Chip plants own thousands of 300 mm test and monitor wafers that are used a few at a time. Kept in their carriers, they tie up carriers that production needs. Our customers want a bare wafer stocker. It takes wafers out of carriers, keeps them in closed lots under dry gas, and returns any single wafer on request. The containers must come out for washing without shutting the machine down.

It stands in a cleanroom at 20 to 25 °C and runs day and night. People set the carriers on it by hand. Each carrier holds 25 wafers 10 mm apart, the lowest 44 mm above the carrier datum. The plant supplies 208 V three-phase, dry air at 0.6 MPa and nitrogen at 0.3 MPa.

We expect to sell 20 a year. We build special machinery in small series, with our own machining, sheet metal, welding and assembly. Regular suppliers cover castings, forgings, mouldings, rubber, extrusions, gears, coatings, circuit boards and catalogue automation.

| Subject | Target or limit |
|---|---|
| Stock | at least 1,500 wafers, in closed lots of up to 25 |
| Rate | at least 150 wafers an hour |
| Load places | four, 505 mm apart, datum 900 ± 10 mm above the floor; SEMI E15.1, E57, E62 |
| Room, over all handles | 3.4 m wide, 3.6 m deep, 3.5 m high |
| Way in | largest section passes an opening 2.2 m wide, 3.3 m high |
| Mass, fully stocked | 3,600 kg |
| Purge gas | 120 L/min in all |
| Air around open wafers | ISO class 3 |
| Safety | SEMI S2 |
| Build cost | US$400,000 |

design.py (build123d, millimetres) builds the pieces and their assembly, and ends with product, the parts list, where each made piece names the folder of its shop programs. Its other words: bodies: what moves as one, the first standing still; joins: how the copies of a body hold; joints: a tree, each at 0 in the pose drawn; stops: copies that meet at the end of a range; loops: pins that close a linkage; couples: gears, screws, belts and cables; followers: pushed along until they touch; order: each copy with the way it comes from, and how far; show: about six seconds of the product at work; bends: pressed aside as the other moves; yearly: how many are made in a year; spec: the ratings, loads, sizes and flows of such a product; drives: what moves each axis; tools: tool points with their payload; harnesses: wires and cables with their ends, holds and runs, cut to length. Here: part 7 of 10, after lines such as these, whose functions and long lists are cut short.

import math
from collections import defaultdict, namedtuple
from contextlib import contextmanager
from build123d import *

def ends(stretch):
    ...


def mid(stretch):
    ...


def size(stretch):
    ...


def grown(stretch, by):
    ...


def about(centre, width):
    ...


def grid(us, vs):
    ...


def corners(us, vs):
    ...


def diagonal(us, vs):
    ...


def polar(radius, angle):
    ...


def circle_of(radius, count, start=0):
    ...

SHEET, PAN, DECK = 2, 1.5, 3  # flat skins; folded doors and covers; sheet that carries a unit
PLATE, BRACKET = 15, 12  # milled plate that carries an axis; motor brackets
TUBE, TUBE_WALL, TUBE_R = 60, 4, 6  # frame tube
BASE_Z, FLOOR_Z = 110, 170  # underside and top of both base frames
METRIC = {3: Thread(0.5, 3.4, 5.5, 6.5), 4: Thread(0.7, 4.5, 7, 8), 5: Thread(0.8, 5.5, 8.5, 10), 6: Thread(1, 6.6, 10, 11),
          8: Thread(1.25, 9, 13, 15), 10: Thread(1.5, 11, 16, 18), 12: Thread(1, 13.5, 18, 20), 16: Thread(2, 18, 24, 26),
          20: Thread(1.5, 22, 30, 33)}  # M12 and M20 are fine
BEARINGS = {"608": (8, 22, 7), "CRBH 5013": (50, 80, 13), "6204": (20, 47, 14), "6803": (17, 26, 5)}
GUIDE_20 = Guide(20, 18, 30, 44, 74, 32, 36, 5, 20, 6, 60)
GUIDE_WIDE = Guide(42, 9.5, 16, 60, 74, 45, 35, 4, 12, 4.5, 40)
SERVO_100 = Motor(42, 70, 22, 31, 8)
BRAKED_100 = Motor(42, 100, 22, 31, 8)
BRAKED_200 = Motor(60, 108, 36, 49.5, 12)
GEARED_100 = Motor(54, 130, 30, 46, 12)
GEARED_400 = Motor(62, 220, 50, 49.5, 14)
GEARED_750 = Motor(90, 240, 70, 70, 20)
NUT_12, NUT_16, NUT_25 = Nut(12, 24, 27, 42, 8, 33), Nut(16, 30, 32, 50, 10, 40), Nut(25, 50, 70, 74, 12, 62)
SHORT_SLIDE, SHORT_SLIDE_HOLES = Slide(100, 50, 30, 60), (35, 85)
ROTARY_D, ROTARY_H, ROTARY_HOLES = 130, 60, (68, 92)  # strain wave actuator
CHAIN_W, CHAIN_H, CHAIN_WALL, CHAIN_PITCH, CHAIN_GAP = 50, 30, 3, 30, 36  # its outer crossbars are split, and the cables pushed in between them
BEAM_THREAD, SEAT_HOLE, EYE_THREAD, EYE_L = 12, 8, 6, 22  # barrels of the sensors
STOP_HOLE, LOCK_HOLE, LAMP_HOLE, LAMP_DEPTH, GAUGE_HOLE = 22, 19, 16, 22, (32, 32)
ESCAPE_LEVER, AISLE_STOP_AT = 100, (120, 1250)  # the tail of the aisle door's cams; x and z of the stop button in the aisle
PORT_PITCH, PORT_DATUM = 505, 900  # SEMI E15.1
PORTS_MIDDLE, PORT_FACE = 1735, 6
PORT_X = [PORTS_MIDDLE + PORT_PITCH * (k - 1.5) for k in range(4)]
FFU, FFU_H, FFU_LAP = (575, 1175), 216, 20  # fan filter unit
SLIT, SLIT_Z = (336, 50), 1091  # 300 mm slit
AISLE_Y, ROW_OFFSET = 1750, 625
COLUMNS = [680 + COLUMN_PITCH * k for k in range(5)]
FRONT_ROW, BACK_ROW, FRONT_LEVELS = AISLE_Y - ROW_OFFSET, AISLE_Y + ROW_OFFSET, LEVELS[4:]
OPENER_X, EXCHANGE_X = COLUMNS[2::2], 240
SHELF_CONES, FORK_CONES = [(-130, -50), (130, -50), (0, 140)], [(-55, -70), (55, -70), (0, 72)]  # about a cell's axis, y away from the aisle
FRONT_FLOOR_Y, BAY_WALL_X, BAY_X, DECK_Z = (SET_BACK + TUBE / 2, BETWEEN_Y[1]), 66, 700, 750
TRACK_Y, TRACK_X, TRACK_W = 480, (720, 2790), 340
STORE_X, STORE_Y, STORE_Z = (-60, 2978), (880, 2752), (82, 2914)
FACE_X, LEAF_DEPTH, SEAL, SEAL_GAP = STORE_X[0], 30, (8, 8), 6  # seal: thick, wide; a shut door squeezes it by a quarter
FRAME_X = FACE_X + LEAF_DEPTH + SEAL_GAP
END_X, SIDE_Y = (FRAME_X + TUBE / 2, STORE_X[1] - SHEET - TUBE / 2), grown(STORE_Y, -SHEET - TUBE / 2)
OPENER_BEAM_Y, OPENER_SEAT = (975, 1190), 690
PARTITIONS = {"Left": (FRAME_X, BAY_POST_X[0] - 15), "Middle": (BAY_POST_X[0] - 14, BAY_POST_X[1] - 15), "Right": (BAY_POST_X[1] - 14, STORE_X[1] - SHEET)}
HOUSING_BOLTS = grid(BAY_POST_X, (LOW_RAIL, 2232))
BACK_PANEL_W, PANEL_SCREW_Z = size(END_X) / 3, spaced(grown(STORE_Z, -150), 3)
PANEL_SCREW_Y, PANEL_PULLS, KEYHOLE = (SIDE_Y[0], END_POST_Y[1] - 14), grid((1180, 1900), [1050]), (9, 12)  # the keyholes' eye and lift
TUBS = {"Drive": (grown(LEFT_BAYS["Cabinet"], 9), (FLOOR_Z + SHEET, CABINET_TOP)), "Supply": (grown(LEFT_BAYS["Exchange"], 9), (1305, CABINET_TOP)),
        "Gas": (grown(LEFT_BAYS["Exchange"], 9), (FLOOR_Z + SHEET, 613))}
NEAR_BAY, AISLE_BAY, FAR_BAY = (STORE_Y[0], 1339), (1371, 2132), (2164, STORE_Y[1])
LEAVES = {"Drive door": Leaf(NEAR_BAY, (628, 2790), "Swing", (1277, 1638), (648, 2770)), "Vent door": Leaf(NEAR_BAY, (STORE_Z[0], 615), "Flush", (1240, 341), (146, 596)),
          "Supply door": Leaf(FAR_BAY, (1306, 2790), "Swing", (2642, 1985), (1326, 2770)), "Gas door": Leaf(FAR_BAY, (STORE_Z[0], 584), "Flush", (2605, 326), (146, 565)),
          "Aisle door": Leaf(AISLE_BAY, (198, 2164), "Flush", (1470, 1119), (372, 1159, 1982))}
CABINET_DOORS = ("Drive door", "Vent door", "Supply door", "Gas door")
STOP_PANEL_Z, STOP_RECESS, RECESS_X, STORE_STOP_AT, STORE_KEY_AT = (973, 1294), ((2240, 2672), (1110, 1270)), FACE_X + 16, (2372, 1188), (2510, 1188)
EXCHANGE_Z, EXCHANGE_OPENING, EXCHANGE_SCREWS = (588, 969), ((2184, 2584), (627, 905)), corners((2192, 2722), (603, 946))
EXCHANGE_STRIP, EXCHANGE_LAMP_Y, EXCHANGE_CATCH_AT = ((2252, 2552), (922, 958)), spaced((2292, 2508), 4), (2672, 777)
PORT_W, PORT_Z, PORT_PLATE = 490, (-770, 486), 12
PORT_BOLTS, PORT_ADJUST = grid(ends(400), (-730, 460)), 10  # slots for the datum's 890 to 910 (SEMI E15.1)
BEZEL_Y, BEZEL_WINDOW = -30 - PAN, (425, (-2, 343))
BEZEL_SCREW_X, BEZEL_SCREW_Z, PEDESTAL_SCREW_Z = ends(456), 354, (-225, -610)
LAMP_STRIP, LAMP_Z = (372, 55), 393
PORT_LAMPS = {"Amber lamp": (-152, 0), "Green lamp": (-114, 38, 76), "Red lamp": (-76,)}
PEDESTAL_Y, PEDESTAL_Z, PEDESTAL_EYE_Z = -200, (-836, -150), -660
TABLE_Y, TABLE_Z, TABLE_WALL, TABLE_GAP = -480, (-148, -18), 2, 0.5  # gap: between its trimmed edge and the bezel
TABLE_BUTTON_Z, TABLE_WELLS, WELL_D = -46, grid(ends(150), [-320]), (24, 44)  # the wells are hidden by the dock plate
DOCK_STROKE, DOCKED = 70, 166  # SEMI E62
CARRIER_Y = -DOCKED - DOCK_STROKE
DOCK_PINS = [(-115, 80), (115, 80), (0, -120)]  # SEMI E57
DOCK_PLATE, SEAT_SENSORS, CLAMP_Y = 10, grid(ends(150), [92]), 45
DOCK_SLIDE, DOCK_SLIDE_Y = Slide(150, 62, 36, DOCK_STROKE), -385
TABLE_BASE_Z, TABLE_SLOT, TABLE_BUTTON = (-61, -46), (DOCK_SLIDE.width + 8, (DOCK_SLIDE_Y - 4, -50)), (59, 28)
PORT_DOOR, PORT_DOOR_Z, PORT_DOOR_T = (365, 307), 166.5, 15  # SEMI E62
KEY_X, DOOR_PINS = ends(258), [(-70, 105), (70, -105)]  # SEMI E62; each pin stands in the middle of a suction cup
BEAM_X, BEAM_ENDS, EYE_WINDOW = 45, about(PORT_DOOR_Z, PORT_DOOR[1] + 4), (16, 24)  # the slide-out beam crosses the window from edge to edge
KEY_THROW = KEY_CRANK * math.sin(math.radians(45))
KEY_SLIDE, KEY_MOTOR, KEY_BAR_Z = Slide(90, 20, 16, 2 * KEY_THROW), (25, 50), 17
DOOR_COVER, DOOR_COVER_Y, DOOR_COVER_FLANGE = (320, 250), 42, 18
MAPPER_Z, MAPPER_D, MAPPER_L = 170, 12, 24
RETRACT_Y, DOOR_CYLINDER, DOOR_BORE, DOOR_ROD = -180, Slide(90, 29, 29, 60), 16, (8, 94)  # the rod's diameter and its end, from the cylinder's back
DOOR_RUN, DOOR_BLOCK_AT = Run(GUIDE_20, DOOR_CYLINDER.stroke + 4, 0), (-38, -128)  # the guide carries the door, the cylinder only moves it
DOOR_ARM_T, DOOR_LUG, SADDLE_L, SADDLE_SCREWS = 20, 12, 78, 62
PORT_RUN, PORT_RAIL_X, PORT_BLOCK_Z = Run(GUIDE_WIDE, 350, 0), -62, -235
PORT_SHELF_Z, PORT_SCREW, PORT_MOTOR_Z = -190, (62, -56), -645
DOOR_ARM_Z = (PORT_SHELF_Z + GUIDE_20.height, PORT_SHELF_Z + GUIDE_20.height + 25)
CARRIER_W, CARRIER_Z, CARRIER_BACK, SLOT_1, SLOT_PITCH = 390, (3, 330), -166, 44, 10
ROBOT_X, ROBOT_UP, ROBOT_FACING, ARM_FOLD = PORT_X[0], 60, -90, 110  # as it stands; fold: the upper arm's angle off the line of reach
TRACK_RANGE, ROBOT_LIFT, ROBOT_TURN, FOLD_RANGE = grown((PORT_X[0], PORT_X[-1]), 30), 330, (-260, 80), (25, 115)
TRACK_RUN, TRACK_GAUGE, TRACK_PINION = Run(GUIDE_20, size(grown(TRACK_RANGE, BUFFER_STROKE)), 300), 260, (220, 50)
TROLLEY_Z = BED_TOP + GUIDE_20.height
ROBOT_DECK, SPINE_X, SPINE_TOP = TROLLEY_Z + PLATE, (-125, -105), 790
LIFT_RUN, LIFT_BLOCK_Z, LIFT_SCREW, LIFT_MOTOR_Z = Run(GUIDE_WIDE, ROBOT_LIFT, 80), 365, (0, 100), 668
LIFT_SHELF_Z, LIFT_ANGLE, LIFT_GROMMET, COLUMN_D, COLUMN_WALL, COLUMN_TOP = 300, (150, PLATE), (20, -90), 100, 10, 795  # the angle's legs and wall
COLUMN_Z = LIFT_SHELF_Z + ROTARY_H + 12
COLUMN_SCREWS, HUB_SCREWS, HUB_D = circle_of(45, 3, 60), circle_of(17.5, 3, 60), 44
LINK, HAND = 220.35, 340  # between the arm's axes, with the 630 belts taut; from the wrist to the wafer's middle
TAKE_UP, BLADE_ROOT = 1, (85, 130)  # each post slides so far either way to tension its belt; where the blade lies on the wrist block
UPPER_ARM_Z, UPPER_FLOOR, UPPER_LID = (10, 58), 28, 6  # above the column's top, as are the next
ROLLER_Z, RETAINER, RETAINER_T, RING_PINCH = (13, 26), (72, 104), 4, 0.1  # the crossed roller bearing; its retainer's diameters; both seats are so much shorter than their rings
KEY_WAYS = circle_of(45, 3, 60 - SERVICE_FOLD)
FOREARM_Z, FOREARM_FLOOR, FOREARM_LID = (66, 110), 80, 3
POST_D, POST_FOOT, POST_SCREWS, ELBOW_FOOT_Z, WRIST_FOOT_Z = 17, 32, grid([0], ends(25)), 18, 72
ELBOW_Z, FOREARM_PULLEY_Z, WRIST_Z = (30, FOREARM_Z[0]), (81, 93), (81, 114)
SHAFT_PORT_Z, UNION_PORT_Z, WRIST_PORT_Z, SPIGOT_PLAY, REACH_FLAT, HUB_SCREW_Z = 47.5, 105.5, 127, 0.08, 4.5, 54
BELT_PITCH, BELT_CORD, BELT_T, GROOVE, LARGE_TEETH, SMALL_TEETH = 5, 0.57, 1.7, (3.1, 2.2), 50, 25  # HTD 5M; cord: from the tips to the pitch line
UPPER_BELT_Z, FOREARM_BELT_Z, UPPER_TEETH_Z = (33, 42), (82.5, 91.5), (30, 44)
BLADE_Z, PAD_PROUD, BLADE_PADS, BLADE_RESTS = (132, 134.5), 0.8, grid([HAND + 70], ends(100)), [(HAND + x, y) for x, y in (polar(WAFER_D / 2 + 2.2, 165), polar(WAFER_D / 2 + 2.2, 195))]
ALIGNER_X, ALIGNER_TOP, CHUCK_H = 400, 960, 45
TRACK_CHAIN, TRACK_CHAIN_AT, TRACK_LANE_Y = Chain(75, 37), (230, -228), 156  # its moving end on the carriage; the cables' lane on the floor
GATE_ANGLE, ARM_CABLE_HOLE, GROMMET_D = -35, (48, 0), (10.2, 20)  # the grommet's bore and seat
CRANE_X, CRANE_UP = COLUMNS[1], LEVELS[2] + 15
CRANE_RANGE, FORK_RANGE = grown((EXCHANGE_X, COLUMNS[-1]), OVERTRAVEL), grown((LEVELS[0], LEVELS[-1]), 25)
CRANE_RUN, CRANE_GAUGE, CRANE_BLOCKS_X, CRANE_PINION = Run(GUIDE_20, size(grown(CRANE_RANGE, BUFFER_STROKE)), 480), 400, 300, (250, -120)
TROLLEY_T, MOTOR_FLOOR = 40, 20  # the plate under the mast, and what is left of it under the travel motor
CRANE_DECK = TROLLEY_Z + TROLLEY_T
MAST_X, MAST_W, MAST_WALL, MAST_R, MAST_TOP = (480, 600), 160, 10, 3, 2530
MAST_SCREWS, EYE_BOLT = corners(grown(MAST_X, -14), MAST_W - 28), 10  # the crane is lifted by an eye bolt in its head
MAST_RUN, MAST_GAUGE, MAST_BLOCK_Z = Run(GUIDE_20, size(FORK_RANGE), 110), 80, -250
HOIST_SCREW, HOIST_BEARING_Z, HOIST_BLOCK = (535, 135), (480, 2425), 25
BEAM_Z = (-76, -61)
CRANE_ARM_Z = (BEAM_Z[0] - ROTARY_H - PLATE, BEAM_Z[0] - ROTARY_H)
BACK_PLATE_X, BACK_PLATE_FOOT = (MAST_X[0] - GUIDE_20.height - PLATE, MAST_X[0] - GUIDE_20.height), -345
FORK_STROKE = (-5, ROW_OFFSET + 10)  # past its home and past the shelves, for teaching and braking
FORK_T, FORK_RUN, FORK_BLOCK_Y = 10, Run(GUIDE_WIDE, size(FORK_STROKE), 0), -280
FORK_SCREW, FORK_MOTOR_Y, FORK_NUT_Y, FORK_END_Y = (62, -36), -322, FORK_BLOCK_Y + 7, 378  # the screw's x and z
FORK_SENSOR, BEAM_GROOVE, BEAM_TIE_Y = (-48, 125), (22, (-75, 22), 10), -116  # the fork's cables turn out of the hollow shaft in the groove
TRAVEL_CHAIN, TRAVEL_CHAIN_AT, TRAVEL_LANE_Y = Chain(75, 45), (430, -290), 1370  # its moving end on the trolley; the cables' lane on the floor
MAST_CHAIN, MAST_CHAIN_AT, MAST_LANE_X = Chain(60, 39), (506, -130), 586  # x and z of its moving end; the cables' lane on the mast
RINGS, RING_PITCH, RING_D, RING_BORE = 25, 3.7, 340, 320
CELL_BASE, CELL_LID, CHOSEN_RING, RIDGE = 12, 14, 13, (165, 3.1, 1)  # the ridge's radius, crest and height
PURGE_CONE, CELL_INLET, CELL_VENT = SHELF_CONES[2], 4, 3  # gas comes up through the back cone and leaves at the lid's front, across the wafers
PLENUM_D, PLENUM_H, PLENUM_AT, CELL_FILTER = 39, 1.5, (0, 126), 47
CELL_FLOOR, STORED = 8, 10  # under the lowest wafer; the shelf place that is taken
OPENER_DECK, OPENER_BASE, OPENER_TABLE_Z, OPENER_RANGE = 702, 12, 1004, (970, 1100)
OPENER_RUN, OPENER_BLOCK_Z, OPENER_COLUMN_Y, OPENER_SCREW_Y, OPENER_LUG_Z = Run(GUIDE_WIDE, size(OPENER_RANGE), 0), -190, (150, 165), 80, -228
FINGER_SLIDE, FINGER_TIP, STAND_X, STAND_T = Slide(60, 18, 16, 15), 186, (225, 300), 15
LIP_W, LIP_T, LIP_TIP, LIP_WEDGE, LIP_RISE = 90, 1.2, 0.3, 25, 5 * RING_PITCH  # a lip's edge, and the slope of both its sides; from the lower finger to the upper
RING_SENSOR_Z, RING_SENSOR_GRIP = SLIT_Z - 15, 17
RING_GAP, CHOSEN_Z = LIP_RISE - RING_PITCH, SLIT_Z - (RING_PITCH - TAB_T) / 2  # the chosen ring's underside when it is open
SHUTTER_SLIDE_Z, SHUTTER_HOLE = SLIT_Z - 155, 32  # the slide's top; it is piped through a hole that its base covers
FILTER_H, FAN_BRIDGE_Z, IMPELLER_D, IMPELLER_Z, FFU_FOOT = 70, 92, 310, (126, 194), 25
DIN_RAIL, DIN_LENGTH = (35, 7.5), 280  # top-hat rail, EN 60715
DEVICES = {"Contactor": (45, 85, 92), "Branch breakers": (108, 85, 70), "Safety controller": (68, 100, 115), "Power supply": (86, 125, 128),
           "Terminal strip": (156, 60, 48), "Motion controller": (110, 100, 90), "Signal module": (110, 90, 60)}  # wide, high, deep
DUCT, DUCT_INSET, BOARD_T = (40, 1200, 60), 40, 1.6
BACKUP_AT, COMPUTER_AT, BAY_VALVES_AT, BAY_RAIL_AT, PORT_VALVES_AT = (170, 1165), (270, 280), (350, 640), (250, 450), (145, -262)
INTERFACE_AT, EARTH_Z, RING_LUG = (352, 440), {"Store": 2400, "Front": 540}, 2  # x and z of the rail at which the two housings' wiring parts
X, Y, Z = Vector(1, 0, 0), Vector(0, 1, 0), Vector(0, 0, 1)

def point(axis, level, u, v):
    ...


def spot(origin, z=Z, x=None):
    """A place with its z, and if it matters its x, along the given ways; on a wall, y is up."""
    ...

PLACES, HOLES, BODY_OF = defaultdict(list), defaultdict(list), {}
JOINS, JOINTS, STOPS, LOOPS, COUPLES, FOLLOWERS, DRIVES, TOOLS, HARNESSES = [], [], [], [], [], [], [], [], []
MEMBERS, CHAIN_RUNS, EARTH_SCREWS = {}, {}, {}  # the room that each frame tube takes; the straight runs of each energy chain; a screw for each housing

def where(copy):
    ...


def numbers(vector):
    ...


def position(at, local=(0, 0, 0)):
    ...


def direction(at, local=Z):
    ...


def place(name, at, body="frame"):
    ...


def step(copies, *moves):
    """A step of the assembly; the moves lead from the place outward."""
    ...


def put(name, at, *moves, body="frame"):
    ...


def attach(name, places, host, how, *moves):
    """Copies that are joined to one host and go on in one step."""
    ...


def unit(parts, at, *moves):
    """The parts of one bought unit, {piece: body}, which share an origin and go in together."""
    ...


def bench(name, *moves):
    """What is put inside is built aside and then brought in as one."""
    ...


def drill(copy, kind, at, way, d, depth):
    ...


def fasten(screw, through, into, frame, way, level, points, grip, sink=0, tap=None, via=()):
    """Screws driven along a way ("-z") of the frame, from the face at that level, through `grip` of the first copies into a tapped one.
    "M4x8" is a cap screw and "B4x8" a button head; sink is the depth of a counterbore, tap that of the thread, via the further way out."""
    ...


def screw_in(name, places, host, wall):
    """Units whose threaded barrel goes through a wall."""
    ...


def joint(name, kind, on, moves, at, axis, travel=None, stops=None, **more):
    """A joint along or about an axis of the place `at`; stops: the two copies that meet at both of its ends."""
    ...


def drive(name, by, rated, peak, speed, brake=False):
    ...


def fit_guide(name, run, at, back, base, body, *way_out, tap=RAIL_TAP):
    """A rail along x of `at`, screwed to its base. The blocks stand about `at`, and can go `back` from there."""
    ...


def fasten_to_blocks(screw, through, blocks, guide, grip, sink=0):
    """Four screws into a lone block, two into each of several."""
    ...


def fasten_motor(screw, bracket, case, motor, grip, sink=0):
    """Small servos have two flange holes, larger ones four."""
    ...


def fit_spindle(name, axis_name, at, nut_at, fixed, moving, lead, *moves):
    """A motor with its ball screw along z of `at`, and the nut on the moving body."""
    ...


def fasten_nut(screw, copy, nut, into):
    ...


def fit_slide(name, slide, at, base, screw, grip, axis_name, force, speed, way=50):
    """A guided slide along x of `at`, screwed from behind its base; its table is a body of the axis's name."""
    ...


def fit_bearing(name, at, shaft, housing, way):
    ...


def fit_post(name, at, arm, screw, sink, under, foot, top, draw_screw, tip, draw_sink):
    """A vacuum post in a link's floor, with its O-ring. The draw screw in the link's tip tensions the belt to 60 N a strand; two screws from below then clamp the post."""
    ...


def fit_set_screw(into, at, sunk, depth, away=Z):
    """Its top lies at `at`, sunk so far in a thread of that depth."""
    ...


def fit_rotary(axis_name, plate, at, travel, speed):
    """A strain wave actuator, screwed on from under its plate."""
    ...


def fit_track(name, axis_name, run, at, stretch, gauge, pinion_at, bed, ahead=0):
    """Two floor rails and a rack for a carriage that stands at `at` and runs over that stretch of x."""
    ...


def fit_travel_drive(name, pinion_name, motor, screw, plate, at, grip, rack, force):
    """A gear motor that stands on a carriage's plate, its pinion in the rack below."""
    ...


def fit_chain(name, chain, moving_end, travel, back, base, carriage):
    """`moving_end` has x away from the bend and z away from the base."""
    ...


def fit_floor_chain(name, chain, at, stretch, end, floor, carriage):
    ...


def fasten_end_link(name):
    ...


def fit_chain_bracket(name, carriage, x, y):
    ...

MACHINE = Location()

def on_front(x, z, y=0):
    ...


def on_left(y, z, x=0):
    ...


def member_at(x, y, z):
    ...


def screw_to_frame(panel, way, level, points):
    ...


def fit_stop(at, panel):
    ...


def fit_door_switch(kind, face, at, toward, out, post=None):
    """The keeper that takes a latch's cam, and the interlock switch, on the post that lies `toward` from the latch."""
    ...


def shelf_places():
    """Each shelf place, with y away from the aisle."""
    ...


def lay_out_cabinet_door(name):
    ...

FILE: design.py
def lay_out_store_controls():
    for name in CABINET_DOORS:
        fit_door_switch(LEAVES[name].latch, FACE_X, LEAVES[name].latch_at, Y, -X * 150)
    fit_stop(on_left(*STORE_STOP_AT, RECESS_X), "Stop recess-1")
    fit_stop(spot(point("y", TUBS["Drive"][0][1], *AISLE_STOP_AT), Y), "Drive tub-1")
    attach("Mode selector", [on_left(*STORE_KEY_AT, RECESS_X)], "Stop recess-1", "snap")
    with bench("exchange panel", -X * 100):
        panel = put("Exchange panel", Pos(FACE_X, FAR_BAY[0], EXCHANGE_Z[0]))
        spacers = attach("Exchange spacer", [Pos(FACE_X, *at) for at in EXCHANGE_SCREWS], panel, "glue", X * 50)
    for spacer, at in zip(spacers, EXCHANGE_SCREWS):
        fasten("B4x40", [panel, spacer], member_at(FRAME_X, *at), MACHINE, "+x", FACE_X, [at], FRAME_X - FACE_X, tap=TUBE_WALL + 1)
    strip, = attach("Exchange strip", [Pos(FACE_X, mid(EXCHANGE_STRIP[0]), mid(EXCHANGE_STRIP[1]))], panel, "glue", -X * 50)
    for name, y in zip(("Red lamp", "Green lamp", "Green lamp", "Amber lamp"), EXCHANGE_LAMP_Y):
        attach(name, [on_left(y, mid(EXCHANGE_STRIP[1]), FACE_X - SHEET)], strip, "snap")
    attach("Drawer release", [on_left(*EXCHANGE_CATCH_AT, FACE_X)], panel, "snap")


def close_store():
    for name in CABINET_DOORS:
        lay_out_cabinet_door(name)
    panel = put("Near end panel", Pos(STORE_X[1], SIDE_Y[0], STORE_Z[0]), X * 100)
    screw_to_frame(panel, "-x", STORE_X[1], grid(PANEL_SCREW_Y, PANEL_SCREW_Z))
    attach("Flush pull", [spot((STORE_X[1], *at), X) for at in PANEL_PULLS], panel, "snap")


def join_housings():
    """The screws go in through one wall of the front housing's rail, and bear on the other."""
    for x, z in HOUSING_BOLTS:
        rail, wall = member_at(x, STORE_Y[0] - 1, z), next(f"{side} partition-1" for side, xs in PARTITIONS.items() if xs[0] < x < xs[1])
        drill(rail, "clear", (x, STORE_Y[0] - TUBE, z), Y, METRIC[8].counterbore, TUBE_WALL)
        fasten("M8x20", [rail, wall], member_at(x, SIDE_Y[0], z), MACHINE, "+y", STORE_Y[0] - TUBE_WALL, [(x, z)], TUBE_WALL + SHEET,
               tap=TUBE_WALL + 1, via=[-Y * TUBE, -Z * 300, -Y * 900] if z > FLOOR_Z else [-Y * TUBE])


def lay_out_port_door(n, at):
    """The door with its keys, built on the bench; `at` is the middle of its face."""
    body, keys = f"port {n} door", f"port {n} keys"
    door = put("Port door", at, body=body)
    for side, (x, z) in zip(("upper", "lower"), DOOR_PINS):
        with bench(f"{side} pin of port {n}", -Y * 40):
            pin = put("Door pin", at * spot((x, 0, z), -Y), body=body)
            attach("Door cup", [where(pin)], pin, "press", Y * 30)
        JOINS.append([pin, door, "press"])
    for side, x in zip(("left", "right"), KEY_X):
        name, hub = f"port {n} {side} key", at * spot((x, PORT_DOOR_T + 0.1, 0), -Y)
        key = put("Latch key", at * spot((x, 0, 0), -Y), -Y * 40, body=name)
        attach("Key crank", [hub], key, "press", Y * 30)
        joint(name, "hinge", body, name, at * Pos(x, 0, 0), Y, (0, 90))
        LOOPS.append({"type": "slot", "between": [keys, name], "at": numbers(position(hub, (-KEY_THROW, KEY_THROW, -17.5))), "axis": numbers(Y), "along": numbers(Z)})
    seat = at * spot((-KEY_THROW - KEY_SLIDE.length / 2, PORT_DOOR_T, KEY_BAR_Z), Y, X)
    case, table = unit({"Key slide body": body, "Key slide table": keys}, seat, Y * 30)
    fasten("M3x10", [case], door, seat, "-z", 3, [(80, -16), (10, 16)], 3)
    bar = put("Key bar", seat * Pos(KEY_SLIDE.length / 2, 0, KEY_SLIDE.height), Y * 30, body=keys)
    fasten("B3x8", [bar], table, where(bar), "-z", 3, grid(ends(60), [0]), 3)
    joint(keys, "slide", body, keys, where(bar), X, (0, KEY_SLIDE.stroke), (table, case))
    drive(keys, (case, table), 280, 340, 20)  # 0.055 N m on a lead of 1: 2 N m at each key, at the ends of its turn
    return door


def fit_door_arm(body, at, carriage):
    """The rod's screw is tightened last, so that the rod finds its own place in the lug."""
    block_at, seat = at * spot((*DOOR_BLOCK_AT, PORT_SHELF_Z), Z, Y), at * spot((0, RETRACT_Y, PORT_SHELF_Z), Z, Y)
    _, blocks = fit_guide("Door", DOOR_RUN, block_at, (DOOR_RUN.travel - DOOR_CYLINDER.stroke) / 2, carriage, body, tap=PLATE)
    saddle = put("Door saddle", at * Pos(*DOOR_BLOCK_AT, DOOR_ARM_Z[0]), Z * 50, body=body)
    fasten_to_blocks("M5x25", [saddle], blocks, GUIDE_20, size(DOOR_ARM_Z), 6)
    case, piston = unit({"Door cylinder": BODY_OF[carriage], "Door piston": body}, seat, X * 6, Z * 80)
    fasten("M4x20", [carriage], case, seat, "+z", -PLATE, grid((8, DOOR_CYLINDER.length - 8), [0]), PLATE)
    arm = put("Door arm", at, Y * 250, body=body)
    fasten("M6x25", [arm], saddle, at, "-x", DOOR_ARM_T / 2, grid(about(DOOR_BLOCK_AT[1], SADDLE_SCREWS), [mid(DOOR_ARM_Z) + 1]), DOOR_ARM_T, 6.5)
    fasten("M4x20", [arm], piston, seat, "-x", DOOR_ROD[1] + DOOR_LUG, [(0, DOOR_CYLINDER.height / 2)], DOOR_LUG)
    joint(body, "slide", BODY_OF[carriage], body, block_at, X, (0, DOOR_CYLINDER.stroke), (piston, case))
    drive(body, (case, piston), 75, 100, 100)  # at 0.5 MPa it shuts with 75 N and opens with 100
    return arm

def lay_out_port(n):
    at = Pos(PORT_X[n - 1], PORT_FACE, PORT_DATUM)
    lift, dock, clamp = f"port {n} lift", f"port {n} dock", f"port {n} clamp"
    with bench(f"port {n}", -Y * 300):
        plate = put("Port plate", at)
        for name, z, way in zip(("Beam receiver", "Beam sender"), BEAM_ENDS, (Z, -Z)):
            screw_in(name, [at * spot((BEAM_X, PORT_PLATE / 2, z), way)], plate, EYE_L)
        block_at = at * spot((PORT_RAIL_X, 0, PORT_BLOCK_Z), -Y, Z)
        rail, blocks = fit_guide("Port", PORT_RUN, block_at, PORT_RUN.travel, plate, lift)
        joint(lift, "slide", "frame", lift, block_at, X, (-PORT_RUN.travel, 0), (blocks[0], rail), after={f"port {n} door": DOOR_CYLINDER.stroke})
        carriage = put("Door carriage", at, -Y * 50, body=lift)
        fasten_to_blocks("M4x20", [carriage], blocks, GUIDE_WIDE, PLATE)
        motor_at = at * Pos(*PORT_SCREW, PORT_MOTOR_Z)
        bracket = put("Port motor bracket", motor_at, -Y * 50)
        fasten("M5x25", [plate], bracket, at, "-y", PORT_PLATE, grid(about(PORT_SCREW[0], 36), [PORT_MOTOR_Z + BRACKET / 2]), PORT_PLATE)
        case, screw, nut = fit_spindle("Port", lift, motor_at, at * Pos(*PORT_SCREW, PORT_SHELF_Z), "frame", lift, 10, X * 250)
        fasten_motor("M3x16", bracket, case, BRAKED_100, BRACKET)
        fasten_nut("M4x20", nut, NUT_12, carriage)
        drive(lift, (case, screw), 180, 540, 250, brake=True)  # 0.32 N m on a lead of 10
        arm = fit_door_arm(f"port {n} door", at, carriage)
        with bench(f"door of port {n}", -Y * 100):
            door = lay_out_port_door(n, at * Pos(0, 0, PORT_DOOR_Z))
        fasten("M5x20", [arm], door, at, "-y", PORT_DOOR_T + 12, grid([0], (28, 64)), 12)
        fit_valves("Port manifold", at * on_front(*PORT_VALVES_AT) * Rot(0, 0, -90), plate)
        base = put("Table base", at, -Y * 100)
        fasten("M6x25", [plate], base, at, "-y", PORT_PLATE, grid((-110, 40, 110), [mid(TABLE_BASE_Z)]), PORT_PLATE)
        with bench(f"door cover {n}", Y * 60):
            cover = put("Door cover", where(door), body=BODY_OF[door])
            attach("Mapping sensor", [where(door) * spot((0, PORT_DOOR_T, MAPPER_Z), -Y)], cover, "snap")
        fasten("B4x8", [cover], door, where(door), "-y", PORT_DOOR_T + PAN, diagonal(DOOR_COVER[0] + DOOR_COVER_FLANGE + 2, 120), PAN)
    fasten("M8x20", [plate], "Port wall-1", at, "+y", 0, PORT_BOLTS, PORT_PLATE)

    with bench(f"bezel {n}", -Y * 500):
        bezel = put("Port bezel", at)
        bars = attach("Bezel bar", [at * Pos(x, 0, 0) for x in BEZEL_SCREW_X], bezel, "glue", Y * 50)
        strip, = attach("Lamp strip", [at * spot((0, BEZEL_Y, LAMP_Z), -Y)], bezel, "glue")
        lamps = [copy for name, xs in PORT_LAMPS.items() for copy in attach(name, [where(strip) * Pos(x, 0, SHEET) for x in xs], strip, "snap")]
        board = put("Port board", where(strip) * Pos(0, 0, SHEET - LAMP_DEPTH - BOARD_T), Y * 50)
        JOINS.extend([board, copy, "solder"] for copy in lamps)
    for bar in bars:
        fasten("B4x40", [bezel, bar], plate, where(bar), "+y", BEZEL_Y, [(0, BEZEL_SCREW_Z)], -BEZEL_Y, tap=PORT_PLATE)
    with bench(f"pedestal {n}", -Y * 500):
        pedestal = put("Pedestal cover", at)
        attach("Pedestal eye", [at * spot((0, PEDESTAL_Y + PAN, PEDESTAL_EYE_Z), Y)], pedestal, "glue")
    for bar in bars:
        fasten("B4x40", [pedestal, bezel, bar], plate, where(bar), "+y", BEZEL_Y - PAN, grid([0], PEDESTAL_SCREW_Z), PAN - BEZEL_Y, tap=PORT_PLATE)

    table = fit_slide("Dock slide", DOCK_SLIDE, at * spot((0, DOCK_SLIDE_Y, TABLE_BASE_Z[1]), Z, Y), base, "M6x25", size(TABLE_BASE_Z), dock, 72, 100)  # twin 16 bore at 0.18 MPa
    cover = put("Table cover", at, Z * 160, -Y * 300)
    fasten("B4x10", [cover], base, at, "-z", TABLE_BASE_Z[1] + TABLE_WALL, TABLE_WELLS, TABLE_WALL)
    attach("Table button", [at * spot((0, TABLE_Y + 3.15, TABLE_BUTTON_Z), -Y)], cover, "snap")
    axis = at * Pos(0, CARRIER_Y, 0)
    with bench(f"dock {n}", Z * 80):
        deck = put("Dock plate", axis, body=dock)
        attach("Kinematic pin", [axis * Pos(x, y, 0) for x, y in DOCK_PINS], deck, "press")
        attach("Seat sensor", [axis * Pos(x, y, 0) for x, y in SEAT_SENSORS], deck, "snap")
        clamp_at = axis * Pos(0, CLAMP_Y, -DOCK_PLATE)
        case, shaft = unit({"Clamp actuator case": dock, "Clamp actuator shaft": clamp}, clamp_at, -Z * 40)
        fasten("M4x12", [deck], case, clamp_at, "-z", DOCK_PLATE, grid(ends(30), [0]), DOCK_PLATE, 4.5)
        attach("Clamp head", [clamp_at], shaft, "glue")
    fasten("M5x12", [deck], table, where(table), "-z", DOCK_SLIDE.height + DOCK_PLATE, diagonal((25, 135), 46), DOCK_PLATE, 5.5)
    joint(clamp, "hinge", dock, clamp, clamp_at, Z, (0, 90))
    drive(clamp, (case, shaft), 0.3, 0.3, 180)
    TOOLS.append({"on": deck, "at": numbers(axis.position), "payload_kg": 9})
    wire_port(n, at)


def lay_out_carrier():
    at = where("Dock plate-1")
    with bench("carrier", Z * 100):
        shell = put("Carrier shell", at, body="port 1 dock")
        attach("Carrier door", [at * Pos(0, DOCKED, PORT_DOOR_Z)], shell, "press", Y * 50)
        attach("Carrier back plate", [at * spot((0, CARRIER_BACK, 164), -Y)], shell, "glue")
    JOINS.extend([shell, f"{name}-{k}", "rests"] for name, places in (("Kinematic pin", DOCK_PINS), ("Seat sensor", SEAT_SENSORS)) for k in range(1, len(places) + 1))


def lay_out_arm(at, column):
    """Two belts, 2:1 and 1:2, keep the hand on a straight line; `at` is the column's top, with x along that line."""
    upper_at = at * Rot(0, 0, ARM_FOLD)
    post_at = upper_at * Pos(LINK, 0, 0)
    elbow_at = post_at * Rot(0, 0, -2 * ARM_FOLD)
    wrist_at = elbow_at * Pos(LINK, 0, 0) * Rot(0, 0, ARM_FOLD)
    with bench("shoulder", Z * 160):
        shoulder = put("Shoulder", at, body="robot turn")
        case, shaft = place("Reach motor", at, "robot turn"), place("Reach motor shaft", upper_at, "upper arm")
        step([case, shaft], -Z * 80)
        fasten_motor("M4x12", shoulder, case, GEARED_100, 8, 4.2)
    fasten("M4x12", [shoulder], column, at, "-z", 8, COLUMN_SCREWS, 8, 4.2)
    with bench("upper arm", Z * 80):
        upper = put("Upper arm", upper_at, body="upper arm")
        fit_bearing("Shoulder bearing", at * Pos(0, 0, ROLLER_Z[0]), shoulder, upper, -Z)
        retainer = put("Bearing retainer", upper_at * Pos(0, 0, ROLLER_Z[0]), -Z * 30, body="upper arm")
        fasten("B3x8", [retainer], upper, where(retainer), "+z", -RETAINER_T, circle_of(46, 6), RETAINER_T + RING_PINCH, 1.8)
        post = fit_post("Elbow post", post_at, upper, "M4x12", 4.2, UPPER_ARM_Z[0], (ELBOW_FOOT_Z, UPPER_FLOOR), FOREARM_PULLEY_Z[1], "M4x25", 40, 6)
    fixed = put("Shoulder pulley", at, Z * 50, body="robot turn")
    fasten("M4x20", [fixed], shoulder, at, "-z", UPPER_TEETH_Z[1], circle_of(19, 3), UPPER_TEETH_Z[1] - ROLLER_Z[1] + RING_PINCH, 4.5)
    upper_belt = put("Upper belt", upper_at, Z * 90, body="upper arm")
    with bench("elbow", Z * 90):
        elbow = put("Elbow pulley", elbow_at, body="forearm")
        for z, way in ((ELBOW_Z[0], -Z), (ELBOW_Z[1] - 5, Z)):
            fit_bearing("Arm bearing", elbow_at * Pos(0, 0, z), post, elbow, way)
    with bench("upper arm lid", Z * 80):
        lid = put("Upper arm lid", upper_at, body="upper arm")
        fit_set_screw(lid, upper_at * spot((0, REACH_FLAT + 8, HUB_SCREW_Z), Y), 2.5, 11, -Z)
        plugs = [place("Key hole plug", upper_at * Pos(x, y, UPPER_ARM_Z[1] + UPPER_LID), "upper arm") for x, y in KEY_WAYS]
        step(plugs, Z * 20)
        for plug in plugs:
            drill(lid, "tap", where(plug).position, -Z, 6, UPPER_LID)
            JOINS.append([plug, lid, "glue"])  # low-strength thread lock
    fasten("M4x12", [lid], upper, upper_at, "-z", UPPER_ARM_Z[1] + UPPER_LID, [polar(51.5, 110), polar(51.5, -110), (LINK + 35, 0)], UPPER_LID, 4)
    pivot_at = elbow_at * Pos(LINK, 0, 0)
    with bench("forearm", Z * 60):
        forearm = put("Forearm", elbow_at, body="forearm")
        pivot = fit_post("Wrist post", pivot_at, forearm, "M3x12", 3.2, FOREARM_Z[0], (WRIST_FOOT_Z, FOREARM_FLOOR), WRIST_Z[1] + 1, "M3x20", 54, 24)
    fasten("M3x16", [forearm], elbow, elbow_at, "-z", FOREARM_FLOOR, HUB_SCREWS, FOREARM_FLOOR - FOREARM_Z[0], 4)
    driver = put("Forearm pulley", post_at, Z * 60, body="upper arm")
    fit_set_screw(driver, post_at * spot((0, 15.5, mid(FOREARM_PULLEY_Z)), Y), 4, 12)
    forearm_belt = put("Forearm belt", elbow_at, Z * 60, body="forearm")
    with bench("wrist", Z * 60):
        wrist = put("Wrist pulley", wrist_at, body="hand")
        for z, way in ((WRIST_Z[0], -Z), (WRIST_Z[1] - 5, Z)):
            fit_bearing("Arm bearing", wrist_at * Pos(0, 0, z), pivot, wrist, way)
    lid = put("Forearm lid", elbow_at, Z * 50, body="forearm")
    fasten("B3x8", [lid], forearm, elbow_at, "-z", FOREARM_Z[1] + FOREARM_LID, [(-35, 0), (LINK / 2, 42.2), (LINK / 2, -42.2)], FOREARM_LID)
    block = put("Wrist block", wrist_at, Z * 50, body="hand")
    fasten("M3x12", [block], wrist, wrist_at, "-z", BLADE_Z[0], HUB_SCREWS, BLADE_Z[0] - WRIST_Z[1], 12)
    fit_set_screw(block, wrist_at * spot((BLADE_ROOT[1], 0, WRIST_PORT_Z), X), 0, 9)
    JOINS.append([last("Set screw"), block, "glue"])  # thread sealant: it plugs the vacuum passage
    with bench("blade", Z * 50):
        blade = put("Blade", wrist_at, body="hand")
        attach("Blade membrane", [wrist_at], blade, "glue", -Z * 20)
    fasten("B3x8", [blade], block, wrist_at, "-z", BLADE_Z[1], corners(grown(BLADE_ROOT, -10), 40), size(BLADE_Z))
    seats = [seat for name, places in (("Vacuum pad", BLADE_PADS), ("Edge rest", BLADE_RESTS))
             for seat in attach(name, [wrist_at * Pos(x, y, BLADE_Z[1]) for x, y in places], blade, "press")]
    pipe_arm(upper_at, elbow_at)
    wafer = put("Wafer", wrist_at * Pos(HAND, 0, BLADE_Z[1] + PAD_PROUD), Z * 50, body="hand")
    JOINS.extend([wafer, seat, "rests"] for seat in seats)
    TOOLS.append({"on": blade, "at": numbers(where(wafer).position), "payload_kg": 0.13})
    reach = (ARM_FOLD - FOLD_RANGE[1], ARM_FOLD - FOLD_RANGE[0])
    joint("robot reach", "hinge", "robot turn", "upper arm", at * Pos(0, 0, 18), -Z, reach)
    joint("elbow", "hinge", "upper arm", "forearm", elbow_at * Pos(0, 0, 45), -Z)
    joint("wrist", "hinge", "forearm", "hand", wrist_at * Pos(0, 0, 83), -Z)
    drive("robot reach", (case, shaft), 11, 25, 180)
    COUPLES.append({"follows": "elbow", "drive": "robot reach", "ratio": -LARGE_TEETH / SMALL_TEETH, "between": [elbow, fixed], "belt": upper_belt, "planet": True})
    COUPLES.append({"follows": "wrist", "drive": "elbow", "ratio": -SMALL_TEETH / LARGE_TEETH, "between": [wrist, driver], "belt": forearm_belt, "planet": True})


def lay_out_robot():
    at, bed = Pos(ROBOT_X, TRACK_Y, 0), "Track bed-1"
    deck, raised = at * Pos(0, 0, ROBOT_DECK), at * Pos(0, 0, ROBOT_UP)
    turret = raised * Rot(0, 0, ROBOT_FACING)
    blocks, rack = fit_track("Track", "robot track", TRACK_RUN, at, TRACK_RANGE, TRACK_GAUGE, TRACK_PINION, bed)
    fit_floor_chain("Track", TRACK_CHAIN, at, TRACK_RANGE, TRACK_CHAIN_AT, "Front floor-1", "robot track")
    with bench("robot", Z * 60, Y * 40, X * 2300):
        carriage = put("Robot carriage", deck, body="robot track")
        spine = put("Robot spine", deck, Z * 50, body="robot track")
        fasten("M8x30", [carriage], spine, at, "+z", TROLLEY_Z, grid([mid(SPINE_X)], (-70, 0, 70)), PLATE, 8.5)
        block_at = raised * spot((SPINE_X[1], 0, LIFT_BLOCK_Z), X, Z)
        rail, lift_blocks = fit_guide("Robot lift", LIFT_RUN, block_at, ROBOT_UP, spine, "robot lift")
        joint("robot lift", "slide", "robot track", "robot lift", block_at, X, (-ROBOT_UP, ROBOT_LIFT - ROBOT_UP))
        shelf = put("Lift shelf", raised * Pos(0, 0, LIFT_SHELF_Z), X * 300, body="robot lift")
        fasten_to_blocks("M4x20", [shelf], lift_blocks, GUIDE_WIDE, PLATE)
        output = fit_rotary("robot turn", shelf, where(shelf), ROBOT_TURN, 240)
        attach("Lift grommet", [where(shelf) * Pos(*LIFT_GROMMET, 0)], shelf, "press")
        bracket = put("Lift motor bracket", at * Pos(0, 0, LIFT_MOTOR_Z), Y * 150, body="robot track")
        fasten("M5x35", [spine], bracket, at, "+x", SPINE_X[0], grid((48, 78), [LIFT_MOTOR_Z - BRACKET / 2]), size(SPINE_X))
        case, screw, nut = fit_spindle("Robot lift", "robot lift", at * spot((*LIFT_SCREW, LIFT_MOTOR_Z), -Z, -X), raised * spot((*LIFT_SCREW, LIFT_SHELF_Z - PLATE), -Z),
                                       "robot track", "robot lift", -10, X * 100, Y * 150)
        fasten_motor("M5x20", bracket, case, BRAKED_200, BRACKET, 5)
        fasten("M4x20", [shelf], nut, where(nut), "+z", -PLATE, grid([0], ends(NUT_16.circle)), PLATE, via=[Z * 80, X * 300])
        drive("robot lift", (case, screw), 360, 1080, 400, brake=True)  # 0.64 N m on a lead of 10
        with bench("column", Z * 500):
            foot, column = (put(name, turret * Pos(0, 0, COLUMN_Z), Z * 50, body="robot turn") for name in ("Column foot", "Column"))
            fasten("M4x20", [foot], column, where(foot), "+z", -12, COLUMN_SCREWS, 12, 4.5)
        fasten("M5x20", [foot], output, where(output), "-z", ROTARY_H + 12, corners(*ROTARY_HOLES), 12)
        fit_travel_drive("Track motor", "Track pinion", GEARED_400, "M5x25", carriage, deck * Pos(*TRACK_PINION, 0), PLATE, rack, 300)
        fit_chain_bracket("Track", carriage, TRACK_CHAIN_AT[0], -137)
        put("Robot drum", deck * Rot(0, 0, 90 + GATE_ANGLE), Z * 700, body="robot track")
        cap = put("Drum cap", at * Pos(0, 0, SPINE_TOP), Z * 150, body="robot track")
        fasten("M4x12", [cap], spine, where(cap), "-z", 8, grid([mid(SPINE_X)], ends(140)), 8, 4.2)
        lay_out_arm(turret * Pos(0, 0, COLUMN_TOP), column)
    fasten_to_blocks("M5x20", [carriage], blocks, GUIDE_20, PLATE)
    fasten_end_link("Track")
    wire_robot(at)


def lay_out_aligner():
    at = Pos(ALIGNER_X, TRACK_Y, ALIGNER_TOP)
    with bench("aligner", Z * 20, X * 2900):
        stand = put("Aligner stand", at)
        case, shaft = unit({"Aligner motor": "frame", "Aligner motor shaft": "aligner"}, at * Pos(0, 0, -DECK), -Z * 60)
        fasten_motor("B3x8", stand, case, SERVO_100, DECK)
        attach("Aligner chuck", [at], shaft, "press")
        sensor = put("Edge sensor", at, -X * 100)
        fasten("M4x12", [stand], sensor, at, "+z", -DECK, grid((-195, -145), [0]), DECK)
    fasten("M5x8", [stand], "Bay deck-1", at, "-z", DECK_Z - ALIGNER_TOP + DECK, diagonal((-242, 92), 120), DECK)
    joint("aligner", "hinge", "frame", "aligner", at, Z)
    drive("aligner", (case, shaft), 0.32, 0.95, 360)
    wire_aligner(at)


def lay_out_fork(at, output):
    """A slide on the turntable; `at` is the fork's top on the turning axis, with y along its stroke."""
    x, z = FORK_SCREW
    with bench("fork", Z * 100):
        beam = put("Fork beam", at, body="crane turn")
        screw_in("Beam sensor", [at * Pos(*FORK_SENSOR, BEAM_Z[1])], beam, size(BEAM_Z))
        block_at = at * spot((0, FORK_BLOCK_Y, BEAM_Z[1]), Z, Y)
        rail, blocks = fit_guide("Fork", FORK_RUN, block_at, -FORK_STROKE[0], beam, "fork")
        joint("fork", "slide", "crane turn", "fork", block_at, X, FORK_STROKE, (blocks[0], rail))
        saddle, fork = put("Fork saddle", at * Pos(0, FORK_BLOCK_Y, 0), Z * 50, body="fork"), put("Fork", at, Z * 50, body="fork")
        fasten_to_blocks("M4x50", [fork, saddle], blocks, GUIDE_WIDE, -BEAM_Z[1] - GUIDE_WIDE.height)
        attach("Cell cone", [at * Pos(u, v, 0) for u, v in FORK_CONES], fork, "press")
        bracket = put("Fork motor bracket", at * Pos(x, FORK_MOTOR_Y, z), -Y * 50, body="crane turn")
        fasten("M4x20", [beam], bracket, at, "+z", BEAM_Z[0], grid((x - 20, x + 5), [FORK_MOTOR_Y + BRACKET / 2]), size(BEAM_Z), 2)
        case, screw, nut = fit_spindle("Fork", "fork", at * spot((x, FORK_MOTOR_Y, z), Y, X), at * spot((x, FORK_NUT_Y, z), Y, X), "crane turn", "fork", 20, X * 100)
        fasten_motor("M3x12", bracket, case, SERVO_100, BRACKET, 4)
        fasten_nut("M4x20", nut, NUT_12, saddle)
        drive("fork", (case, screw), 90, 270, 500)  # 0.32 N m on a lead of 20
        with bench("fork bearing", Y * 50):
            block = put("Fork bearing block", at * Pos(x, FORK_END_Y, z), body="crane turn")
            fit_bearing("Fork bearing", at * spot((x, FORK_END_Y, z), Y), screw, block, -Y)
        fasten("M4x20", [beam], block, at, "+z", BEAM_Z[0], grid(about(x, 36), [FORK_END_Y + BRACKET / 2]), size(BEAM_Z), 2)
    fasten("M5x16", [beam], output, where(output), "-z", ROTARY_H + size(BEAM_Z), corners(*ROTARY_HOLES), size(BEAM_Z), 6, via=[Z * 8, -X * 150])
    TOOLS.append({"on": fork, "at": numbers(at.position), "payload_kg": 6})


def lay_out_hoist_screw(at, lifted, mast, arm):
    seats = [at * spot((*HOIST_SCREW, z), way, X * way.Z) for z, way in zip(HOIST_BEARING_Z, (-Z, Z))]
    with bench("hoist screw", X * 150):
        screw, nut = place("Hoist screw", seats[1], "hoist screw"), place("Hoist nut", lifted * spot((*HOIST_SCREW, CRANE_ARM_Z[0]), -Z), "crane lift")
        step([screw, nut])
        blocks = []
        for seat in seats:
            blocks.append(put("Hoist bearing block", seat, direction(seat) * 100, body="crane travel"))
            fit_bearing("Hoist bearing", seat * Pos(0, 0, HOIST_BLOCK - BEARINGS["6204"][2]), screw, blocks[-1], direction(seat))
        put("Hoist lock nut", seats[1] * Pos(0, 0, HOIST_BLOCK), Z * 60, body="hoist screw")
    for block in blocks:
        fasten("M6x25", [block], mast, where(block), "-y", MAST_W / 2 - HOIST_SCREW[1] + 15, grid(ends(86), [HOIST_BLOCK / 2]), 15)
    fasten_nut("M6x25", nut, NUT_25, arm)
    coupling, = attach("Hoist coupling", [seats[1] * Pos(0, 0, 45)], screw, "clamp")
    with bench("mast head", Z * 100):
        head = put("Mast head", at * Pos(*HOIST_SCREW, MAST_TOP), body="crane travel")
        drill(head, "tap", position(at, (mid(MAST_X), 0, MAST_TOP + PLATE)), -Z, EYE_BOLT, PLATE)
        case, shaft = unit({"Crane motor": "crane travel", "Crane motor shaft": "hoist screw"}, at * spot((*HOIST_SCREW, MAST_TOP + PLATE), -Z), Z * 80)
        fasten_motor("M6x25", head, case, GEARED_750, PLATE)
    fasten("M8x30", [head], mast, at, "-z", MAST_TOP + PLATE, MAST_SCREWS, PLATE)
    JOINS.append([coupling, shaft, "clamp"])
    joint("hoist screw", "hinge", "crane travel", "hoist screw", seats[1], Z)
    COUPLES.append({"follows": "hoist screw", "drive": "crane lift", "ratio": -360 / 50, "between": [screw, nut], "unit": True})
    drive("crane lift", (case, shaft), 1270, 3800, 450, brake=True)  # 2.39 N m through 5:1 on a lead of 50


def lay_out_crane():
    at = Pos(CRANE_X, AISLE_Y, 0)
    deck, lifted = at * Pos(0, 0, CRANE_DECK), at * Pos(0, 0, CRANE_UP)
    blocks, rack = fit_track("Crane", "crane travel", CRANE_RUN, at, CRANE_RANGE, CRANE_GAUGE, CRANE_PINION, "Crane bed-1", CRANE_BLOCKS_X)
    fit_floor_chain("Travel", TRAVEL_CHAIN, at, CRANE_RANGE, TRAVEL_CHAIN_AT, "Near floor-1", "crane travel")
    with bench("crane", Z * 50, X * 2400):
        trolley = put("Trolley", deck, body="crane travel")
        fit_travel_drive("Travel motor", "Crane pinion", GEARED_750, "M6x30", trolley, deck * Pos(*CRANE_PINION, MOTOR_FLOOR - TROLLEY_T), MOTOR_FLOOR, rack, 560)
        mast = put("Mast", deck * Pos(mid(MAST_X), 0, 0), Z * 50, body="crane travel")
        fasten("M10x50", [trolley], mast, deck, "+z", -TROLLEY_T, MAST_SCREWS, TROLLEY_T, 10)
        fit_chain_bracket("Travel", trolley, TRAVEL_CHAIN_AT[0], -CRANE_GAUGE / 2 - 4)
        chain_end = spot((MAST_CHAIN_AT[0], -(MAST_W + CHAIN_H) / 2 - 2 * MAST_CHAIN.radius, MAST_CHAIN_AT[1]), -Y, Z)
        fit_chain("Mast", MAST_CHAIN, lifted * chain_end, size(FORK_RANGE), CRANE_UP - FORK_RANGE[0], mast, "crane lift")
        mast_blocks = []
        for y in ends(MAST_GAUGE):
            block_at = lifted * spot((MAST_X[0], y, MAST_BLOCK_Z), -X, Z)
            mast_blocks += fit_guide("Mast", MAST_RUN, block_at, CRANE_UP - FORK_RANGE[0], mast, "crane lift")[1]
        joint("crane lift", "slide", "crane travel", "crane lift", block_at, X, [z - CRANE_UP for z in FORK_RANGE])
        with bench("hoist carriage", -X * 200):
            back, rib, arm = (put(name, lifted, Z * 200, body="crane lift") for name in ("Hoist back plate", "Hoist rib", "Hoist arm"))
            fasten("M6x25", [back], rib, lifted, "-x", BACK_PLATE_X[1], grid([0], (-180, -290)), size(BACK_PLATE_X))
            fasten("M6x25", [arm], back, lifted, "-z", CRANE_ARM_Z[1], grid([mid(BACK_PLATE_X)], ends(80)), size(CRANE_ARM_Z))
            fasten("M6x25", [arm], rib, lifted, "-z", CRANE_ARM_Z[1], grid((100, 380), [0]), size(CRANE_ARM_Z))
            output = fit_rotary("crane turn", arm, lifted * Pos(0, 0, CRANE_ARM_Z[1]), (0, 180), 120)
        fasten_to_blocks("M5x20", [back], mast_blocks, GUIDE_20, size(BACK_PLATE_X))
        bracket = put("Mast bracket", lifted, -X * 20, -Y * 100, body="crane lift")
        fasten("M5x12", [bracket], back, lifted, "+x", BACK_PLATE_X[0] - DECK, grid([-63], about(MAST_BLOCK_Z, 32)), DECK)
        fasten_end_link("Mast")
        lay_out_hoist_screw(at, lifted, mast, arm)
        lay_out_fork(lifted, output)
    fasten_to_blocks("M5x35", [trolley], blocks, GUIDE_20, TROLLEY_T, 10)
    fasten_end_link("Travel")
    wire_crane(at, lifted)


def fit_fingers(name, level, stand):
    """The upper finger takes the rings above the chosen one, and the lower that ring. Neither moves under load."""
    at = level * spot((STAND_X[1] - 12, STAND_T / 2, 0), Y, -X)
    rises = {f"{name} lower finger": 0, f"{name} upper finger": LIP_RISE}
    body, tables = place("Finger slide body", at), [place("Finger slide table", at * Pos(0, rise, 0), axis) for axis, rise in rises.items()]
    step([body, *tables], direction(at) * 50)
    fasten("M3x20", [stand], body, at, "+z", -STAND_T, diagonal((10, FINGER_SLIDE.length - 10), (0, LIP_RISE)), STAND_T)
    for table, (axis, rise) in zip(tables, rises.items()):
        joint(axis, "slide", "frame", axis, where(table) * Pos(FINGER_SLIDE.length / 2, 0, FINGER_SLIDE.height / 2), X, (0, FINGER_SLIDE.stroke), (table, body))
        drive(axis, (body, table), 60, 60, 30)
        finger = put("Finger", level * Pos(FINGER_TIP, 0, rise), direction(level, Y) * 100, body=axis)
        fasten("M3x12", [finger], table, where(table), "-z", FINGER_SLIDE.height + 8, grid((14, 46), [0]), 8)


def lay_out_opener(n):
    at, lift = Pos(OPENER_X[n - 1], FRONT_ROW, 0) * Rot(0, 0, 180), f"opener {n} lift"
    deck, top = at * Pos(0, 0, OPENER_DECK), at * Pos(0, 0, OPENER_TABLE_Z)
    wall = spot((OPENER_X[n - 1], STORE_Y[0] + SHEET, SHUTTER_SLIDE_Z), Y, -Z)
    table = fit_slide("Short slide", SHORT_SLIDE, wall, ("Middle partition-1", "Right partition-1")[n - 1], "M5x12", SHEET, f"shutter {n}", 110, 100, way=800)
    shutter = put("Shutter", Pos(wall.position.X, wall.position.Y, SLIT_Z), Y * 800, body=BODY_OF[table])
    fasten("M5x8", [shutter], table, wall, "-z", SHORT_SLIDE.height + SHEET, grid(SHORT_SLIDE_HOLES, [0]), SHEET, tap=11)
    with bench(f"opener {n}", Z * 130, Y * ROW_OFFSET, X * 1900):
        base = put("Opener base", deck)
        column = put("Opener column", deck * Pos(0, OPENER_COLUMN_Y[0], 0), Z * 50)
        fasten("M6x20", [base], column, deck, "+z", -OPENER_BASE, grid(ends(90), [mid(OPENER_COLUMN_Y)]), OPENER_BASE, 6.5)
        block_at = top * spot((0, OPENER_COLUMN_Y[0], OPENER_BLOCK_Z), -Y, Z)
        rail, blocks = fit_guide("Opener", OPENER_RUN, block_at, OPENER_TABLE_Z - OPENER_RANGE[0], column, lift)
        joint(lift, "slide", "frame", lift, block_at, X, [z - OPENER_TABLE_Z for z in OPENER_RANGE], (blocks[0], rail))
        carriage = put("Opener carriage", top, Y * 100, body=lift)
        fasten_to_blocks("M4x25", [carriage], blocks, GUIDE_WIDE, 20)
        case, screw, nut = fit_spindle("Opener", lift, deck * spot((0, OPENER_SCREW_Y, -OPENER_BASE), Z, -Y), top * spot((0, OPENER_SCREW_Y, OPENER_LUG_Z), Z, -Y), "frame", lift, 5, Y * 250)
        fasten_motor("M3x16", base, case, BRAKED_100, OPENER_BASE)
        fasten_nut("M4x20", nut, NUT_12, carriage)
        drive(lift, (case, screw), 360, 1080, 100, brake=True)  # 0.32 N m on a lead of 5
        seat = put("Opener table", top, Z * 50, body=lift)
        fasten("M5x16", [seat], carriage, top, "-z", 0, grid(ends(44), [OPENER_COLUMN_Y[0] - GUIDE_WIDE.height - 10]), 10, 5.5)
        attach("Cell cone", [top * Pos(x, y, 0) for x, y in SHELF_CONES], seat, "press")
        for side, turn in (("left", 0), ("right", 180)):
            half = at * Rot(0, 0, turn)
            stand = put("Finger stand", half * Pos(mid(STAND_X), 0, OPENER_DECK), Z * 50)
            fasten("M6x20", [base], stand, where(stand), "+z", -OPENER_BASE, grid(ends(50), [0]), OPENER_BASE, 6.5)
            fit_fingers(f"opener {n} {side}", half * Pos(0, 0, SLIT_Z), stand)
        screw_in("Ring sensor", [half * spot((STAND_X[0], 0, RING_SENSOR_Z), -X)], stand, RING_SENSOR_GRIP)
    for y in OPENER_BEAM_Y:
        fasten("M6x20", [base], member_at(at.position.X, y, OPENER_SEAT), MACHINE, "-z", OPENER_DECK, grid(about(at.position.X, 320), [y]), OPENER_BASE, tap=TUBE_WALL + 1, via=[Y * (AISLE_Y - y)])
    wire_opener(n, at)
    TOOLS.append({"on": seat, "at": numbers(top.position), "payload_kg": 6})


def store_cell(at, seat, *moves):
    attach("Stored cell", [at], seat, "rests", *moves)

def lay_out_cells():
    """One cell stands on the first opener, ring by ring; another is stock. Cells come in over the fingers, and are lowered between them."""
    at, lift = where("Opener table-1"), "opener 1 lift"
    with bench("cell", Z * 120, Y * ROW_OFFSET):
        stack = [put("Cell base", at, body=lift)]
        attach("Cell filter", [at * Pos(*PLENUM_AT, CELL_FLOOR)], stack[0], "glue")
        attach("Purge seal", [where(stack[0]) * Pos(*PURGE_CONE, 0)], stack[0], "press", -Z * 20)
        for k in range(1, RINGS + 1):
            body = lift if k < CHOSEN_RING else "chosen ring" if k == CHOSEN_RING else "upper rings"
            stack.append(put("Cell ring", at * Pos(0, 0, CELL_BASE + (k - 1) * RING_PITCH), Z * 20, body=body))
        stack.append(put("Cell lid", at * Pos(0, 0, CELL_BASE + RINGS * RING_PITCH), Z * 20, body="upper rings"))
    JOINS.extend([upper, lower, "rests"] for lower, upper in zip(["Opener table-1"] + stack, stack) if BODY_OF[lower] == BODY_OF[upper])
    joint("upper rings", "slide", lift, "upper rings", where(stack[CHOSEN_RING + 1]), Z, (0, 2 * RING_GAP), loose=True)
    joint("chosen ring", "slide", lift, "chosen ring", where(stack[CHOSEN_RING]), Z, (0, RING_GAP), loose=True, after={"upper rings": 2 * RING_GAP})
    at = shelf_places()[STORED]
    store_cell(at, f"Shelf-{STORED // len(COLUMNS) + 1}", Z * 15, direction(at, -Y) * ROW_OFFSET)


def lay_out_fan(n, at, roof):
    name = f"fan {n}"
    case, impeller = unit({"Fan case": "frame", "Fan impeller": name}, at, Z * 500)
    fasten("B4x8", [case], roof, at, "-z", PAN, grid([0], ends(FFU[1] + FFU_FOOT + 4)), PAN)
    joint(name, "hinge", "frame", name, at * Pos(0, 0, IMPELLER_Z[0]), Z)
    drive(name, (case, impeller), 1.0, 1.5, 8400)


def fit_valves(name, at, host):
    valves = put(name, at, direction(at) * 80)
    fasten("M4x25", [valves], host, at, "-z", 18, diagonal(52, 78), 18)


def fit_rail(at, plate, devices, *way_out):
    moves = (direction(at) * 230, *way_out)
    rail, x = put("Top-hat rail", at, *moves), -DIN_LENGTH / 2
    fasten("B4x8", [rail], plate, at, "-z", 1, grid(ends(DIN_LENGTH - 40), [0]), 1, via=moves if way_out else ())
    for device in devices:
        attach(device, [at * Pos(x + 2 + DEVICES[device][0] / 2, 0, 0)], rail, "snap", moves[0])
        x += 2 + DEVICES[device][0]


def fit_earth_screw(housing, post, at):
    """It holds nothing but the ring lug, on a spot that is masked from the coat."""
    EARTH_SCREWS[housing], = fasten("M6x20", [], post, at, "-z", RING_LUG, [(0, 0)], RING_LUG, tap=TUBE_WALL + 1)
